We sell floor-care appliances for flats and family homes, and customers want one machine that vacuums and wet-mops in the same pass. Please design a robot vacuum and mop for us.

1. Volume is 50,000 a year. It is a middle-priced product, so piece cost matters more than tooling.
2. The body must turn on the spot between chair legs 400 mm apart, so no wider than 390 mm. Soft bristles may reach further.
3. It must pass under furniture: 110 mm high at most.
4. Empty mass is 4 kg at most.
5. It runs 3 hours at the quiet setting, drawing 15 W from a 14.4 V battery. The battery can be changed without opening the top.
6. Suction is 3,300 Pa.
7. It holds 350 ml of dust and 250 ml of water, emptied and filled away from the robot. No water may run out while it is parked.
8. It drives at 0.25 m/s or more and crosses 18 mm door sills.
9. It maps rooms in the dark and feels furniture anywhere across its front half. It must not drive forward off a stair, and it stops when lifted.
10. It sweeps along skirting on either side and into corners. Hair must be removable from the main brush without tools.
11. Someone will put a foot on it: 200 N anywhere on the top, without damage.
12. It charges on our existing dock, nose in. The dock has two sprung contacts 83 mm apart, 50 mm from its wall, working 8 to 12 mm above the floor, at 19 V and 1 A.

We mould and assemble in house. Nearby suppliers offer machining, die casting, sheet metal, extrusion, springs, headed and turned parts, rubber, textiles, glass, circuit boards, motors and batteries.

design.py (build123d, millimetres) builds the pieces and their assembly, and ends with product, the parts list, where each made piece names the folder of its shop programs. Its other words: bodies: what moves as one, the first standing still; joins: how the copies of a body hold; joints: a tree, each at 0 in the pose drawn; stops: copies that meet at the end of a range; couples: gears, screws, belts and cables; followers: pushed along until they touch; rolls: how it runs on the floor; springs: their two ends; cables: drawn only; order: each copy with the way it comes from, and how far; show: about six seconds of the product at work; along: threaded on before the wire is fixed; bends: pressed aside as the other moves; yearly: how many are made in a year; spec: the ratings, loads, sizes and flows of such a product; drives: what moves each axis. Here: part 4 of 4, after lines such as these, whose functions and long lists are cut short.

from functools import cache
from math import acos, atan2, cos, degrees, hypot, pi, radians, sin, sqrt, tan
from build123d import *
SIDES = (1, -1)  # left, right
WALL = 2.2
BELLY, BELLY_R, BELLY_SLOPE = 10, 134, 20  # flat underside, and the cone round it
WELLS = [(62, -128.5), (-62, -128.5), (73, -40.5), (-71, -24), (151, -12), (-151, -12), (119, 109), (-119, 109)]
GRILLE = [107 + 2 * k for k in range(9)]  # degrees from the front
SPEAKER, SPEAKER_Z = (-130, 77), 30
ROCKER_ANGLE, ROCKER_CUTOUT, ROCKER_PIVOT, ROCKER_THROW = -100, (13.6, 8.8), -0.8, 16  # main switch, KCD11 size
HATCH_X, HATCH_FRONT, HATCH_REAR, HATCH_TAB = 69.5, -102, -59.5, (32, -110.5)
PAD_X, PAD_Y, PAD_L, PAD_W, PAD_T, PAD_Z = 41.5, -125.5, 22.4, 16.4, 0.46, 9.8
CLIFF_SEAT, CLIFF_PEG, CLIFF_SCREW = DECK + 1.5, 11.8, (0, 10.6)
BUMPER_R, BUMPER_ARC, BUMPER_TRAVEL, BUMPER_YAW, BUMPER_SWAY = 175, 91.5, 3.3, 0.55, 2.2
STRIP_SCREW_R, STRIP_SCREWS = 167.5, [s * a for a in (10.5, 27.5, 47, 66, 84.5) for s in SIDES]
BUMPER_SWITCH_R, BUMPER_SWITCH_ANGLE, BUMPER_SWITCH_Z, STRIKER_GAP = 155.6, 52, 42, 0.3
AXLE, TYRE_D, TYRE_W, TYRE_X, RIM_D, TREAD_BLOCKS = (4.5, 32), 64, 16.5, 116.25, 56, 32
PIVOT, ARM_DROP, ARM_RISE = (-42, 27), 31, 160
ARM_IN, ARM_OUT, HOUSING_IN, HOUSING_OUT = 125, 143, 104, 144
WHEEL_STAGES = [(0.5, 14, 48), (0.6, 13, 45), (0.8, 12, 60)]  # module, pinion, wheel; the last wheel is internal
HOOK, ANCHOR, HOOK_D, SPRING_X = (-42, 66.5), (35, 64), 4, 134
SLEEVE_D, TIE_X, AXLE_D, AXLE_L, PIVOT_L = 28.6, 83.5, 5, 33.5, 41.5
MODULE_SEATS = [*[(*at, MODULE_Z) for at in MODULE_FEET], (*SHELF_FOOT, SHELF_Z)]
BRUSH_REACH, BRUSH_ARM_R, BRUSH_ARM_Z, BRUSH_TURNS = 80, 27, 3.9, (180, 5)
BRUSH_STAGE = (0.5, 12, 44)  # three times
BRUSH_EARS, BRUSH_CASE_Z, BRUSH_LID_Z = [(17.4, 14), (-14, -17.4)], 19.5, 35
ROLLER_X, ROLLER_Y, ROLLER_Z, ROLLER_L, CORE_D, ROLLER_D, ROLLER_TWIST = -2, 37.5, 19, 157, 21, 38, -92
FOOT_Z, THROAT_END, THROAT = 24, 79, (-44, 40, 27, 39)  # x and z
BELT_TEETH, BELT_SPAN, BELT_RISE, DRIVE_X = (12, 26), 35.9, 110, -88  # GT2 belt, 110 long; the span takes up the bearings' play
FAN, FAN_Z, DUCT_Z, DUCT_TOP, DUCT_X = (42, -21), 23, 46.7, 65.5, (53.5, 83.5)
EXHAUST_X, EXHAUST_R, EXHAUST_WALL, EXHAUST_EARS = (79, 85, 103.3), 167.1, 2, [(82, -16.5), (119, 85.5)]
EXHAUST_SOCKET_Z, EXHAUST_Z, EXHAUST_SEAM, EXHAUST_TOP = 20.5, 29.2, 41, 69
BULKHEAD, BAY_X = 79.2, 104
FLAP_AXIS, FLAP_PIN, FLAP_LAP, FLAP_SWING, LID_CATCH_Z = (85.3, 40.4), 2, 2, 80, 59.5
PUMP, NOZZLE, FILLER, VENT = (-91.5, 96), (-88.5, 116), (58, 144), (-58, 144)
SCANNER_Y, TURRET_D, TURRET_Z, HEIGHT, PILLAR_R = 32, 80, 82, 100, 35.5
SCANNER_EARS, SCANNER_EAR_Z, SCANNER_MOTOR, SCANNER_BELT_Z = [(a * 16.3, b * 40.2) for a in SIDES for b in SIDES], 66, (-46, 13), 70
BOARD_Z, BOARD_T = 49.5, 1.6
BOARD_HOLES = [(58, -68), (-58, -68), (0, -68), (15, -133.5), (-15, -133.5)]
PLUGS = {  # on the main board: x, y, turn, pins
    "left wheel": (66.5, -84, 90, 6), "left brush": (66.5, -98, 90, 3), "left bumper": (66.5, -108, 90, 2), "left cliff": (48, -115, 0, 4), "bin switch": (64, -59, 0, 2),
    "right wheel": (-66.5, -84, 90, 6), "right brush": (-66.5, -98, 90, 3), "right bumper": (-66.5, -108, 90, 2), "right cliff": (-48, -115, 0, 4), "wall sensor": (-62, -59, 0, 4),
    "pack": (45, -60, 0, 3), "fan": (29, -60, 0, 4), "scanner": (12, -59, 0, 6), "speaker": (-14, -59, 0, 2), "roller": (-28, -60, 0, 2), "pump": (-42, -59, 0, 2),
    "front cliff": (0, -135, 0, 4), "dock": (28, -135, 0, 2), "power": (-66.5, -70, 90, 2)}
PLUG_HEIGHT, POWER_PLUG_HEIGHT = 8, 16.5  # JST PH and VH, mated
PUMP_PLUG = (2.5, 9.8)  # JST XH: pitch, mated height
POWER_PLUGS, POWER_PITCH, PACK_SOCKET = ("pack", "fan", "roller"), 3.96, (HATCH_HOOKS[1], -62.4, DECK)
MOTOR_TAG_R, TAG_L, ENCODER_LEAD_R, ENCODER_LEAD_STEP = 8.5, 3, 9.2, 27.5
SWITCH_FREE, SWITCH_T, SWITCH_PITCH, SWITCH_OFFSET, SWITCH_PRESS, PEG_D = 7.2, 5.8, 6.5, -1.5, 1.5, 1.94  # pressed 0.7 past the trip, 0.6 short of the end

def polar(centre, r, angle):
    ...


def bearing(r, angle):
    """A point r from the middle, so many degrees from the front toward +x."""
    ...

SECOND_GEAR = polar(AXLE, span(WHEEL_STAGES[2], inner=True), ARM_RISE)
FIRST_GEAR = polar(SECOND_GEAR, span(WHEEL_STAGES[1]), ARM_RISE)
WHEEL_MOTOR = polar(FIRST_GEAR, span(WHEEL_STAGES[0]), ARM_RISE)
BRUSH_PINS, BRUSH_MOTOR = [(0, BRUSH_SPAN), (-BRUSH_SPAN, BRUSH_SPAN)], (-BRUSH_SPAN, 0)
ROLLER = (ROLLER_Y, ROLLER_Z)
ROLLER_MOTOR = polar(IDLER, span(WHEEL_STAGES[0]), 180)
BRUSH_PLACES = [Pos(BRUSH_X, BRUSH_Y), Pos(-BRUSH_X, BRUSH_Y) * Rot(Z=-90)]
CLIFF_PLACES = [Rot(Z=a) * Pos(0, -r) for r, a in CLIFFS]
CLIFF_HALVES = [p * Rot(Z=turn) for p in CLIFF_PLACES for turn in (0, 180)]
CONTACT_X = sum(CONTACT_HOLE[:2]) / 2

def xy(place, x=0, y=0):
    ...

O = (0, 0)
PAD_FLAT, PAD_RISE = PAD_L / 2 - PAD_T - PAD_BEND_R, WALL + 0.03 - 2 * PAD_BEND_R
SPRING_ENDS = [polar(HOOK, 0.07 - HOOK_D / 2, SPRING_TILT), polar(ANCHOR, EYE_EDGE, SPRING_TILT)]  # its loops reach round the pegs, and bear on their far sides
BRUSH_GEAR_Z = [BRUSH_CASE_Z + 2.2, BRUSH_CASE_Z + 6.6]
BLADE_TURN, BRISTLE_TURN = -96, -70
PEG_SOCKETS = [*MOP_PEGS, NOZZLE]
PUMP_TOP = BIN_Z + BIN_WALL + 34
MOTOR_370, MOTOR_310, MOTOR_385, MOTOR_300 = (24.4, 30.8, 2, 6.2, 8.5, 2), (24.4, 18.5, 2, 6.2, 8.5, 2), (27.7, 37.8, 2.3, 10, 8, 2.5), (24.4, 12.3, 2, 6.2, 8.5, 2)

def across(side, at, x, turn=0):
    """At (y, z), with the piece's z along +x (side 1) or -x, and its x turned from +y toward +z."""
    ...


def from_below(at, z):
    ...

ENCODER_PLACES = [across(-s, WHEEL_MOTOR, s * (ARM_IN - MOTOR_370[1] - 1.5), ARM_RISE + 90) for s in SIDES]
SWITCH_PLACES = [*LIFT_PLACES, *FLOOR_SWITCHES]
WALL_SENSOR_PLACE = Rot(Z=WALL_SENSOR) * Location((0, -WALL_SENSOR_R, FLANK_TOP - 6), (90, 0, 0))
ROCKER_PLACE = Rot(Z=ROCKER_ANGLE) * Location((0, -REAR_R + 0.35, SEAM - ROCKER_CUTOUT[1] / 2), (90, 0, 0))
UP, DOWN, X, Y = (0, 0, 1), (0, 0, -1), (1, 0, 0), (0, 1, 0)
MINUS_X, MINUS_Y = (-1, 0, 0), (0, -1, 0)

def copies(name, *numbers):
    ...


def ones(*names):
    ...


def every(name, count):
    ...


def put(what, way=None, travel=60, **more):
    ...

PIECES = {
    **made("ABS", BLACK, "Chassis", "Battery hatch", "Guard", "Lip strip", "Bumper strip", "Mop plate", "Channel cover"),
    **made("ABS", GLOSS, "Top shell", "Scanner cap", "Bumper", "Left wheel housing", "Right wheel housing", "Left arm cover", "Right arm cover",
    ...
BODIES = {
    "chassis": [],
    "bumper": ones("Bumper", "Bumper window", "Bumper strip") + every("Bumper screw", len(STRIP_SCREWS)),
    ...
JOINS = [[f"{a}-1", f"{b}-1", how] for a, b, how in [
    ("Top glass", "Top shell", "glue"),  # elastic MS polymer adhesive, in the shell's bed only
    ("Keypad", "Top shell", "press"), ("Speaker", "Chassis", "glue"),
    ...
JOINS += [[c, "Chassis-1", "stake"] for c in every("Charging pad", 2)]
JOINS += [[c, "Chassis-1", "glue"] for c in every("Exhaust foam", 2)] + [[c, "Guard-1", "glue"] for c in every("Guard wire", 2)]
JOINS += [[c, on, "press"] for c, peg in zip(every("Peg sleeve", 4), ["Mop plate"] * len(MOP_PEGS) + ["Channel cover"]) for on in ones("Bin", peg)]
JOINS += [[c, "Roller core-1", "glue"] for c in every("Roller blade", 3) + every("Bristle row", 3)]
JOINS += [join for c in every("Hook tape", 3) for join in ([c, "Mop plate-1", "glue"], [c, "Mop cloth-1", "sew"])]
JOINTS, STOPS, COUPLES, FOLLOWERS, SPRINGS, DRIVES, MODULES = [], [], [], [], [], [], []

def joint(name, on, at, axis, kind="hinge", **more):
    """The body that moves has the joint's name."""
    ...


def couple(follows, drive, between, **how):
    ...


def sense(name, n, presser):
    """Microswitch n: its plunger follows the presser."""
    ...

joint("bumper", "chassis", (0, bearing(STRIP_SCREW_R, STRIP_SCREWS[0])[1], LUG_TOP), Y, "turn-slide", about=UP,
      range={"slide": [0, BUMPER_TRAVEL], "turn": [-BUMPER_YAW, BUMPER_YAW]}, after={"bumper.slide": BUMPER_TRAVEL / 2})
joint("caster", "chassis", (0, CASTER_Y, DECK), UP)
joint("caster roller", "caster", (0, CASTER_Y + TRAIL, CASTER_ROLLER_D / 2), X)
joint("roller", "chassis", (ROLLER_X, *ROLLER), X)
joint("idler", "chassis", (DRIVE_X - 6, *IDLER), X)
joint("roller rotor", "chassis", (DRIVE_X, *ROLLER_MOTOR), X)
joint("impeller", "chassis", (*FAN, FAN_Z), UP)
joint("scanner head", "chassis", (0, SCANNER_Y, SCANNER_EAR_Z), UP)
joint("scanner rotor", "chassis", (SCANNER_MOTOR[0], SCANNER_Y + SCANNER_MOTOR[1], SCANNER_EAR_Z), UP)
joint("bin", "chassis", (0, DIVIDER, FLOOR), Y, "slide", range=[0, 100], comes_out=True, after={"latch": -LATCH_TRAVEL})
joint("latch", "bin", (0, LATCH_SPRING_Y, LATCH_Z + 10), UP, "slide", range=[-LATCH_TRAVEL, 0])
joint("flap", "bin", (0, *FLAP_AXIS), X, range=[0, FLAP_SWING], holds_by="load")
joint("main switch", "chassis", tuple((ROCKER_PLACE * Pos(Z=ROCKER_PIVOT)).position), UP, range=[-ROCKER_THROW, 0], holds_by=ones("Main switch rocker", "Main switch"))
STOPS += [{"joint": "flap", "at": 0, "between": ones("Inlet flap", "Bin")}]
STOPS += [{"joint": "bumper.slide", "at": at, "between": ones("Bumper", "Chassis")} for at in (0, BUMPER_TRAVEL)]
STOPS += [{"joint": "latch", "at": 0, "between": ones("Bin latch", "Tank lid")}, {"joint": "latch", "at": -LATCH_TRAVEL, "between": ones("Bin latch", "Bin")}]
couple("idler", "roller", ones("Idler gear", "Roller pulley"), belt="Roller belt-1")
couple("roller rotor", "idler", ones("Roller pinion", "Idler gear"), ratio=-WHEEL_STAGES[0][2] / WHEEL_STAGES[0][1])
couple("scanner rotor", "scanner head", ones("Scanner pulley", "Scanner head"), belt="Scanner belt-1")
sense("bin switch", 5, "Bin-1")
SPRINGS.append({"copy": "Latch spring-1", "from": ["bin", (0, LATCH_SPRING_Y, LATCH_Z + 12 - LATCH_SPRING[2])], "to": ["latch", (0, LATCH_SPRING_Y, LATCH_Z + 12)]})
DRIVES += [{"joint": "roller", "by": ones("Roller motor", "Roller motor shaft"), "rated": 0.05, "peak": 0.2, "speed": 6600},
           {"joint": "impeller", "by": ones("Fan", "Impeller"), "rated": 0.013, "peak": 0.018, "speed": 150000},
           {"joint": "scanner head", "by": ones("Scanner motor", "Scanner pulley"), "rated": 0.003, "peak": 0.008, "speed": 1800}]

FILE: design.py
for n, s, side in ((1, 1, "left"), (2, -1, "right")):
    own = lambda *names: [f"{name}-{n}" for name in names]
    several = lambda name, count: copies(name, *range((n - 1) * count + 1, n * count + 1))
    case, cover, housing = (f"{side.title()} {name}-1" for name in ("arm case", "arm cover", "wheel housing"))
    arm, road_wheel, second, first, rotor = (f"{side} {name}" for name in ("arm", "wheel", "second gear", "first gear", "wheel rotor"))
    brush, slow, fast, brush_rotor = (f"{side} {name}" for name in ("brush", "brush slow gear", "brush fast gear", "brush rotor"))
    out, inward, place = (s, 0, 0), (-s, 0, 0), BRUSH_PLACES[n - 1]
    BODIES |= {arm: [case, cover, *own("Wheel motor", "Encoder board", "First gear pin", "Second gear pin", "Axle pin", "E-clip", "Cable tie"), *several("Wheel motor screw", 2), *several("Arm screw", 3)],
               road_wheel: own("Wheel", "Tyre", "Wheel bush"), second: own("Second gear"), first: own("First gear"), rotor: own("Wheel motor shaft", "Wheel pinion", "Encoder magnet"),
               brush: [*own("Brush shaft", "Brush hub", "Hub screw"), *several("Brush arm", 3), *several("Brush tuft", 3)],
               slow: several("Brush gear", 2)[:1], fast: several("Brush gear", 2)[1:], brush_rotor: own("Brush motor shaft", "Brush pinion")}
    JOINS += [[*own("Wheel pinion", "Wheel motor shaft"), "press"], [*own("Encoder magnet", "Wheel motor shaft"), "glue"], [*own("Encoder board", "Wheel motor"), "solder"],
              [*own("Wheel bush", "Wheel"), "press"], [*own("Tyre", "Wheel"), "press"], [f"Axle pin-{n}", case, "press"], [f"Pivot pin-{n}", housing, "press"],
              [*own("E-clip", "Axle pin"), "snap"], [f"E-clip-{n + 2}", f"Pivot pin-{n}", "snap"], [f"Cable tie-{n}", case, "tie"],
              [f"Second gear pin-{n}", cover, "press"], [*own("Brush pinion", "Brush motor shaft"), "press"]]
    JOINS += [j for a, t in zip(several("Brush arm", 3), several("Brush tuft", 3)) for j in ([a, f"Brush hub-{n}", "glue"], [t, a, "glue"])]
    joint(arm, "chassis", (s * SPRING_X, *PIVOT), X, range=[-ARM_DROP, 0], lifted=True)
    for body, at, x in ((road_wheel, AXLE, TYRE_X), (second, SECOND_GEAR, SPRING_X), (first, FIRST_GEAR, SPRING_X), (rotor, WHEEL_MOTOR, ARM_IN)):
        joint(body, arm, (s * x, *at), X)
    for body, at in ((brush, O), (slow, BRUSH_PINS[0]), (fast, BRUSH_PINS[1]), (brush_rotor, BRUSH_MOTOR)):
        joint(body, "chassis", (*xy(place, *at), BRUSH_GEAR_Z[1]), UP)
    STOPS += [{"joint": arm, "at": at, "between": [case, housing]} for at in (0, -ARM_DROP)]
    ratios = [z / p for _, p, z in WHEEL_STAGES]
    couple(second, road_wheel, own("Second gear", "Wheel"), ratio=ratios[2])
    couple(first, second, own("First gear", "Second gear"), ratio=-ratios[1])
    couple(rotor, first, own("Wheel pinion", "First gear"), ratio=-ratios[0])
    train = [(brush, f"Brush shaft-{n}"), *zip((slow, fast), several("Brush gear", 2)), (brush_rotor, f"Brush pinion-{n}")]
    for (slower, big), (faster, small) in zip(train, train[1:]):
        couple(faster, slower, [small, big], ratio=-BRUSH_STAGE[2] / BRUSH_STAGE[1])
    sense(f"{side} lift switch", n, case)
    sense(f"{side} bumper switch", n + 2, "Bumper-1")
    SPRINGS.append({"copy": f"Wheel spring-{n}", "from": [arm, (s * SPRING_X, *SPRING_ENDS[0])], "to": ["chassis", (s * SPRING_X, *SPRING_ENDS[1])]})
    DRIVES += [{"joint": road_wheel, "by": own("Wheel motor", "Wheel motor shaft"), "rated": 0.15, "peak": 0.5, "speed": 540},
               {"joint": brush, "by": own("Brush motor", "Brush motor shaft"), "rated": 0.03, "peak": 0.1, "speed": 810}]
    MODULES += [
        {"group": road_wheel, "steps": [put(own("Wheel")), put(own("Wheel bush"), inward, 15), put(own("Tyre"), out, 20)]},
        {"group": f"{side} wheel motor", "steps": [put(own("Wheel motor", "Wheel motor shaft")), put(own("Encoder board"), inward, 10), put(own("Encoder magnet"), inward, 10)]},
        {"group": f"{side} arm cover", "steps": [put(cover), put(own("Second gear pin"), inward, 10)]},
        {"group": arm, "steps": [put(case), put(f"@{side} wheel motor", inward, 65), put(several("Wheel motor screw", 2), out, 20), put(own("Second gear"), out, 30),
                                 put(own("First gear pin"), out, 30), put(own("First gear"), out, 20), put(own("Wheel pinion"), out, 15), put(f"@{side} arm cover", out, 30),
                                 put(several("Arm screw", 3), out, 15), put(f"@{road_wheel}", inward, 20), put(own("Axle pin"), inward, 40), put(own("E-clip"), MINUS_Y, 10)]},
        {"group": f"{side} module", "steps": [put(housing), put(f"@{arm}", out, 70), put(own("Pivot pin"), out, 45), put(f"E-clip-{n + 2}", MINUS_Y, 10), put(own("Cable tie"), inward, 10),
                                             put(own("Wheel spring"), out, 20), put(own("Microswitch", "Microswitch plunger"), inward, 10), put(own("Lift switch screw"), inward, 15)]},
        put(f"@{side} module", UP, 90), put(several("Module screw", len(MODULE_SEATS)), UP, 70),
        {"group": f"{side} brush lid", "steps": [put(own("Brush lid")), put(own("Brush motor", "Brush motor shaft"), UP, 15), put(several("Brush motor screw", 2), DOWN, 15), put(own("Brush pinion"), DOWN, 15)]},
        put(own("Brush case"), UP), put(own("Brush shaft"), UP), put(several("Brush gear pin", 2), UP), *[put(g, UP) for g in several("Brush gear", 2)],
        put(f"@{side} brush lid", UP), put(several("Brush case screw", 2), UP)]

def side_brush(n):
    arms_of, phase = range(3 * n - 2, 3 * n + 1), BRUSH_TURNS[n - 1]
    steps = [put(f"Brush hub-{n}"), put(copies("Brush arm", *arms_of), DOWN, 10), *[put(f"Brush tuft-{a}", (*polar(O, 1, phase + 120 * k), 0), 12) for k, a in enumerate(arms_of)]]
    return [{"group": f"side brush {n}", "steps": steps}, put(f"@side brush {n}", DOWN, 20), put(f"Hub screw-{n}", DOWN, 20)]


ORDER = [
    put("Chassis-1"), put(every("Charging pad", 2), DOWN, 15), put(every("Cliff window", len(CLIFF_HALVES)), UP), put(every("Cliff board", 3), UP), put(every("Cliff screw", 3), UP),
    {"group": "caster", "steps": [put("Caster roller-1"), put("Caster axle-1", X, 35), put("Caster cup-1", UP, 30)]}, put("@caster", DOWN, 40), put("Caster stem-1", UP),
    *MODULES,
    {"group": "belt", "steps": [put("Roller pulley-1"), put("Roller belt-1", X, 30)]},
    {"group": "roller drive", "steps": [
        put("Drive plate-1"), put("Pulley bush-1", MINUS_X, 15), put(ones("Roller motor", "Roller motor shaft"), X, 20), put(every("Roller motor screw", 2), MINUS_X, 15),
        put(ones("Roller pinion", "Idler pin"), MINUS_X, 30), put("Idler gear-1", MINUS_X, 20), put("@belt", MINUS_X, 30), put("Belt cover-1", MINUS_X, 20),
        put(every("Belt cover screw", 2), X, 50)]},
    {"group": "roller unit", "steps": [put("Roller housing-1"), put("@roller drive", MINUS_X), put(every("Drive screw", 2), MINUS_X, 30)]},
    put("@roller unit", UP, 80), put(every("Housing screw", 4), UP), put("Throat gasket-1", Y, 100),
    *[put([f"Microswitch-{n}", f"Microswitch plunger-{n}"], UP, 40) for n in (3, 4, 5)], put(every("Switch screw", 3), UP),
    put("Fan mount-1", UP), {"group": "fan", "steps": [put(ones("Fan", "Impeller")), put("Fan gasket-1", UP, 10)]}, put("@fan", UP),
    {"group": "exhaust", "steps": [put("Exhaust duct-1"), put("Exhaust hood-1", UP, 10), put("Spout gasket-1", MINUS_X, 10)]},
    put(every("Exhaust foam", 2), UP), put("@exhaust", UP), put(every("Exhaust screw", 2), UP),
    {"group": "duct", "steps": [put("Fan duct-1"), put("Duct lid-1", UP, 10), put("Outlet gasket-1", Y, 10)]}, put("@duct", UP), put(every("Duct screw", 2), UP), put("Centre screw-1", DOWN, 40),
    put(ones("Speaker", "Spring contacts", "Pack connector", "Wall sensor"), UP), put(ones("Contact screw", "Connector screw", "Wall sensor screw"), UP), put(ones("Main switch", "Main switch rocker"), UP, 15),
    put(every("Bumper spring", 2), UP), put(every("Spring screw", 4), UP), put("Main board-1", UP, 30), put(every("Board screw", len(BOARD_HOLES)), UP, 30),
    {"group": "hose", "steps": [put("Suction hose-1"), put("Hose grommet-1", along="Suction hose-1")]},
    {"group": "filter", "steps": [put("HEPA filter-1"), put("Filter seal-1", UP, 10)]},
    {"group": "dust lid", "steps": [put("Dust lid-1"), put("Filter tray-1", DOWN, 15), put("Lid seal-1", DOWN, 30), put("@filter", DOWN, 20), put("Foam filter-1", DOWN, 10)]},
    {"group": "bin", "steps": [
        put("Bin-1"), put("Contact plate-1", MINUS_Y, 10), put(every("Peg sleeve", len(PEG_SOCKETS)), DOWN, 15), put(ones("Water pump", "Inlet flap", "Latch spring"), UP), put("@hose", UP),
        put(ones("Drip hose", "Bin latch"), UP), put("Tank lid-1", UP, 25), put("@dust lid", UP, 35), put(ones("Fill plug", "Vent membrane"), UP, 15)]},
    put("@bin", Y, 110),
    {"group": "scanner", "steps": [put(ones("Scanner base", "Scanner head", "Scanner motor", "Scanner pulley", "Scanner belt"))]},
    {"group": "top", "steps": [put("Top shell-1"), put("Keypad-1", DOWN, 15), put("Top glass-1", UP, 15), put("Scanner cap-1", UP, 15), put(every("Cap screw", 3), DOWN, 30), put("@scanner", DOWN, 50), put(every("Scanner screw", 4), DOWN, 30)]},
    put("@top", UP), put(every("Shell screw", len(WELLS)), DOWN, 70),
    {"group": "bumper", "steps": [put("Bumper-1"), put("Bumper window-1", UP, 10)]}, put("@bumper", path=[(0, 0, 7), (0, -190, 0)]), put("Bumper strip-1", DOWN, 30), put(every("Bumper screw", len(STRIP_SCREWS)), DOWN, 30),
    put("Battery pack-1", DOWN, 40), put("Battery hatch-1", DOWN, 30, turn={"at": (0, HATCH_REAR - 0.3, BELLY), "axis": X, "angle": 36}), put(every("Hatch screw", 2), DOWN, 20),
    {"group": "roller", "steps": [
        put("Roller core-1"), *[put(f"{name}-{k + 1}", path=[(2, 0, 0), (0, *polar(O, 30, turn + 120 * k))], lead=360 * ROLLER_L / ROLLER_TWIST, at=(0, *ROLLER))
                                for k in range(3) for name, turn in (("Roller blade", BLADE_TURN), ("Bristle row", BRISTLE_TURN))],
        put("Felt washer-1", MINUS_X, 10), put("Roller plug-1", X, 15), put("Roller pin-1", X, 15), put("Cap bush-1", X, 10), put("Roller cap-1", X, 15)]},
    put("@roller", path=[(4.2, 0, 0), (0, 0, -50)]),
    {"group": "guard", "steps": [put("Guard-1"), put("Guard lip-1", DOWN, 15), put(every("Guard wire", 2), DOWN, 15), put("Lip strip-1", DOWN, 15), put(every("Lip screw", 4), DOWN, 15)]},
    put("@guard", DOWN, 30),
    *side_brush(1), *side_brush(2),
    {"group": "cloth", "steps": [put("Mop cloth-1"), put("Cloth binding-1", in_place="wound")]},  # folded round the edge as it is sewn
    {"group": "mop", "steps": [put("Mop plate-1"), put("Channel cover-1", UP, 10), put(every("Hook tape", 3), DOWN, 10), put("@cloth", DOWN, 10)]}, put("@mop", DOWN, 30),
]


def core(d, colour, points, way, body="chassis", end_body="chassis", tied=False):
    """tied: its second point is held on the body where it starts."""
    middle = [[end_body, p, tuple((Vector(b) - Vector(a)).normalized())] for a, p, b in zip(points, points[1:], points[2:])]
    if tied:
        middle[0] = [body, points[1], way]
    return {"d": d, "finish": f"{colour} plastic", "through": [[body, points[0], way], *middle, [end_body, points[-1], DOWN]]}


def socket(plug, pin):
    x, y, turn, pins = PLUGS[plug]
    pitch, height = (POWER_PITCH, POWER_PLUG_HEIGHT) if plug in POWER_PLUGS else PUMP_PLUG if plug == "pump" else (2, PLUG_HEIGHT)
    return *polar((x, y), (pin - (pins + 1) / 2) * pitch, turn), BOARD_Z + BOARD_T + height


def lead(d, plug, colours, starts, way, *through, ends=None, **bodies):
    """Cores side by side, from a part's terminals through the points given, down into their pins of a plug. colours: by pin."""
    ends = ends or [socket(plug, pin) for pin in colours]
    mean = lambda places: sum(map(Vector, places), Vector()) / len(places)
    line = [mean(starts), *map(Vector, through), mean(ends)]
    aside = [(b - a).cross(Vector(UP)).normalized() * (d + 0.1) for a, b in zip(line, line[2:])]
    return [core(d, colour, [start, *[tuple(p + n * (k - (len(ends) - 1) / 2)) for p, n in zip(line[1:], aside)], end], way, **bodies)
            for k, (colour, start, end) in enumerate(zip(colours.values(), starts, ends))]


def row(at, along, pitch, count=2):
    return [tuple(Vector(at) + Vector(along) * pitch * (k - (count - 1) / 2)) for k in range(count)]


def terminals(place, points):
    return [tuple((place * Pos(*p)).position) for p in points]


def contacts(n):
    return terminals(SWITCH_PLACES[n - 1], [(x, -5, SWITCH_T / 2) for x in (0, 5.08)])


def tags(place, size):
    return terminals(place, [(0, s * MOTOR_TAG_R, -size[1] - TAG_L) for s in SIDES])


ROLLER_TAGS = tags(across(-1, ROLLER_MOTOR, DRIVE_X, 90), MOTOR_385)
SCANNER_TAGS = tags(Pos(SCANNER_MOTOR[0], SCANNER_Y + SCANNER_MOTOR[1], SCANNER_EAR_Z - 2), MOTOR_300)
CLIFF_PINS = [terminals(p, row((0, 5.7, CLIFF_SEAT + 1), MINUS_X, 1, 4)) for p in CLIFF_PLACES]
PAIR, SENSOR = {1: "red", 2: "black"}, {1: "red", 2: "black", 3: "yellow", 4: "white"}

# Rails: VBAT 14.4 V, 7 A from the pack, through fuse F1 and the main transistor; DOCK 19 V, 1 A from the charging pads to the charger chip, which needs no controller;
# +5V, 2 A from the step-down converter, which pack or dock feeds; +3V3, 0.8 A from the regulator.
# The main switch (plug "power") lies in the main transistor's gate line: off, it cuts every drive. On, the start key wakes the robot and the controller holds it awake; its watchdog or a low pack lets go.
# Wheel motors (1.3 A stall): one bridge each, plugs "left wheel" and "right wheel", which also carry the Hall encoder and the lift switch. The controller stops all drives on a lifted wheel, a missing bin or a key.
# Roller (4 A stall) and side brushes (0.4 A): low-side transistors on VBAT, each with a shunt that tells a jam, plugs "roller", "left brush", "right brush"; the right brush's plug is poled the other way. The brush plugs have three places, so no switch's lead fits them.
# Fan (3.2 A): VBAT, PWM and tacho on plug "fan". Scanner: switched +5V, serial line and its motor's transistor on plug "scanner".
# Pump: transistor on +5V, plug "pump", through the spring contacts; its plug is of another series than those beside it. Speaker: amplifier on +5V, plug "speaker".
# Cliff boards, wall sensor, bumper and bin switches: controller inputs, plugs of those names. Dock receivers and both keys sit on the main board.
SERVICE_LOOP = [(-14, -14, 44), (-32, -12, 32), (-52, -18, 28), (-54, -36, 28), (-36, -43, 32), (-14, -42, 44), (2, -45, 60)]  # the scanner is plugged in with the top held open
CABLES = [
    *[core(1.8, colour, [*[(socket("pack", pin)[0], y, z) for y, z in ((PACK_SOCKET[1], 24.1), (PACK_SOCKET[1], 32), (PACK_SOCKET[1], 40.5), (-60.6, 44.7), (-56, 46.7), (-50.6, 48.8), (-48.6, 55), (-48.6, 67), (-54.3, 73))],
                         socket("pack", pin)], UP) for pin, colour in {**PAIR, 3: "white"}.items()],
    *lead(1.3, "fan", {4: "red", 3: "black", 2: "blue", 1: "yellow"}, row((FAN[0] - 26, FAN[1] - 22, FAN_Z + 6), Y, 2, 4), MINUS_X, (9, -43, 36), (10, -44, 56), (20, -46, 67), (28, -54, 72.3)),
    *lead(0.9, "scanner", {1: "black", 2: "white", 3: "green", 4: "red"}, row((0, SCANNER_Y - 35, 60), X, 1.5, 4), MINUS_Y, (-3, -11, 56), *SERVICE_LOOP, (9, -53, 66)),
    *lead(0.9, "scanner", {5: "red", 6: "blue"}, SCANNER_TAGS, DOWN, (-38, 32, 45), (-20, 8, 46), *[(x, y, z + 2) for x, y, z in SERVICE_LOOP], (15, -53, 67)),
    *lead(1.6, "roller", PAIR, ROLLER_TAGS, X, (-38, -8, 55), (-29, -36, 64), (-28, -47, 69.5), (-28, -54.5, 72.8)),
    *lead(1, "speaker", PAIR, row((*SPEAKER, SPEAKER_Z + 1.6), X, 5), UP, (-120, 66, 50), (-98, 72, 56), (-76, 66, 64), (-72, 30, 70), (-55, -10, 70), (-22, -40, 68), (-15, -53, 66)),
    *lead(1, "pump", {2: "red", 1: "blue"}, row((CONTACT_X, BULKHEAD - 4, 33), X, 5), MINUS_Y, (-90, 69, 42), (-80, 55, 62), (-78, 28, 70), (-60, -12, 70), (-46, -40, 68), (-42, -53, 66)),
    *lead(1, None, PAIR, row((CONTACT_X, BULKHEAD + 5.1, 33.5), X, 5), Y, (-97, 87, 42), (-96, 88, 52), (-92, 90, 54), ends=row((PUMP[0], PUMP[1] - 5, PUMP_TOP), X, 4), body="bin", end_body="bin"),
    *lead(1, "bin switch", {1: "yellow", 2: "black"}, contacts(5), MINUS_Y, (78, 66, 34), (58, 65, 41), (47, 61, 52), (45, 48, 68), (50, 0, 70.5), (62, -38, 70.5), (64, -53, 67)),
    *lead(0.8, "wall sensor", SENSOR, terminals(WALL_SENSOR_PLACE, row((0, 7.2, 1), X, 1.5, 4)), UP, (-149, -53, 70.5), (-139, -67, 70), (-120, -71, 70), (-85, -62, 69), (-68, -59, 66)),
    *lead(1, "power", PAIR, terminals(ROCKER_PLACE, [(s * 2.5, 0, -15) for s in SIDES]), (*bearing(-1, ROCKER_ANGLE), 0), (-149, 16, 67), (-146, -2, 67), (-145.8, -24, 66), (-144.8, -43, 64.3), (-138, -61, 66), (-110, -70, 66), (-74, -70, 65)),
    *lead(0.8, "front cliff", SENSOR, CLIFF_PINS[0], UP, (0, -145, 50), (0, -144, 60), (0, -139.5, 65)),
    *[core(1.4, colour, [(s * (PAD_X - PAD_FLAT + 1.5), PAD_Y, PAD_Z + WALL + PAD_T + 0.05), *through, (28 + s, -140, 65), socket("dock", pin)], UP)
      for s, colour, pin, through in ((1, "red", 2, [(30, -134, 32), (28, -145, 47), (29, -145.5, 59)]), (-1, "black", 1, [(-30, -128, 30), (-16, -116, 40), (10, -114, 41), (24, -132, 42), (25, -145, 49), (27, -145.5, 59)]))],
]
for n, s, side in ((1, 1, "left"), (2, -1, "right")):
    at_side = lambda *points: [(s * x, y, z) for x, y, z in points]
    by_pin = lambda colours: {pin if s > 0 else 7 - pin: colour for pin, colour in colours.items()}
    encoder = terminals(ENCODER_PLACES[n - 1], [(*polar(O, ENCODER_LEAD_R, ENCODER_LEAD_STEP * k), 1) for k in range(-2, 3)])
    CABLES += [
        *lead(0.9, f"{side} wheel", by_pin({6: "brown", 3: "black", 2: "white", 4: "red", 5: "orange"}), encoder, (-s, 0, 0),
              *at_side((TIE_X, WHEEL_MOTOR[0], WHEEL_MOTOR[1] - 11.7), (77, -52, 40), (77, -64, 50), (79, -72, 63), (73, -82, 66)), body=f"{side} arm", tied=True),
        *lead(1, f"{side} wheel", by_pin({1: "green", 3: "black"}), contacts(n), (-0.6 * s, 0, 0.8), *at_side((93, -11, 43), (90, -18, 63), (84, -36, 69), (81, -58, 69), (73, -78, 67))),
        *lead(1.2, f"{side} brush", {3: "red", 1: "black"}, tags(BRUSH_PLACES[n - 1] * from_below(BRUSH_MOTOR, BRUSH_LID_Z + 2), MOTOR_310), UP, *at_side((84, -92, 66), (72, -97, 66))),
        *lead(1, f"{side} bumper", {1: "yellow", 2: "black"}, contacts(n + 2), (*bearing(-1, s * BUMPER_SWITCH_ANGLE), 0), *at_side((114, -92, 50), (108, -100, 62), (90, -110, 66), (72, -108, 65))),
        *lead(0.8, f"{side} cliff", SENSOR, CLIFF_PINS[n], UP, *at_side((128, -78, 58), (100, -108, 69), (72, -116, 68), (55, -115, 66)))]

product = {
    "name": "Robot vacuum and mop with laser scanner",
    "yearly": 50000,
    "pieces": PIECES, "bodies": BODIES, "joins": JOINS, "joints": JOINTS, "stops": STOPS, "couples": COUPLES, "followers": FOLLOWERS, "springs": SPRINGS,
    "bends": [[c, "Bumper-1"] for c in every("Bumper spring", 2)],
    "rolls": {"along": MINUS_Y, "wheels": [["left wheel", "Tyre-1"], ["right wheel", "Tyre-2"], ["caster roller", "Caster roller-1"]]},
    "drives": DRIVES, "cables": CABLES, "order": ORDER,
    "show": [{"move": {"scanner head": 540, "impeller": -1440, "flap": FLAP_SWING}, "seconds": 1, "steady": True},
             {"move": {"roll": 450, "left brush": -900, "right brush": 900, "roller": 2160, "scanner head": 1980, "impeller": -5760}, "seconds": 3, "steady": True},
             {"move": {"bumper.slide": BUMPER_TRAVEL / 2, "bumper.turn": BUMPER_YAW}, "seconds": 0.3},
             {"move": {"bumper.slide": BUMPER_TRAVEL, "bumper.turn": 0}, "seconds": 0.3},
             {"move": {"roll": 250, "bumper.slide": 0, "caster": 180, "left brush": -1440, "right brush": 1440, "roller": 3240, "scanner head": 2880, "impeller": -7920}, "seconds": 1.8}],
    # 15 W and 3 h hold for the quiet setting: fan at 45 % of its speed 4.2 W, roller 3, wheels 2.4, side brushes 1.2, scanner 2, electronics 1.5. Full suction takes about 65 W and lasts 46 minutes.
    "spec": {"size": [None, None, HEIGHT], "grams": 3350, "volts": 14.4, "watts": 15, "run_hours": 3,
             "flows": [{"of": "air", "bar": 0.033, "in": [ROLLER_X, BULKHEAD - 12, sum(THROAT[2:]) / 2], "out": [*bearing(EXHAUST_R - 6, GRILLE[4]), (EXHAUST_SEAM + EXHAUST_TOP) / 2], "open": {"flap": FLAP_SWING}}]},
}
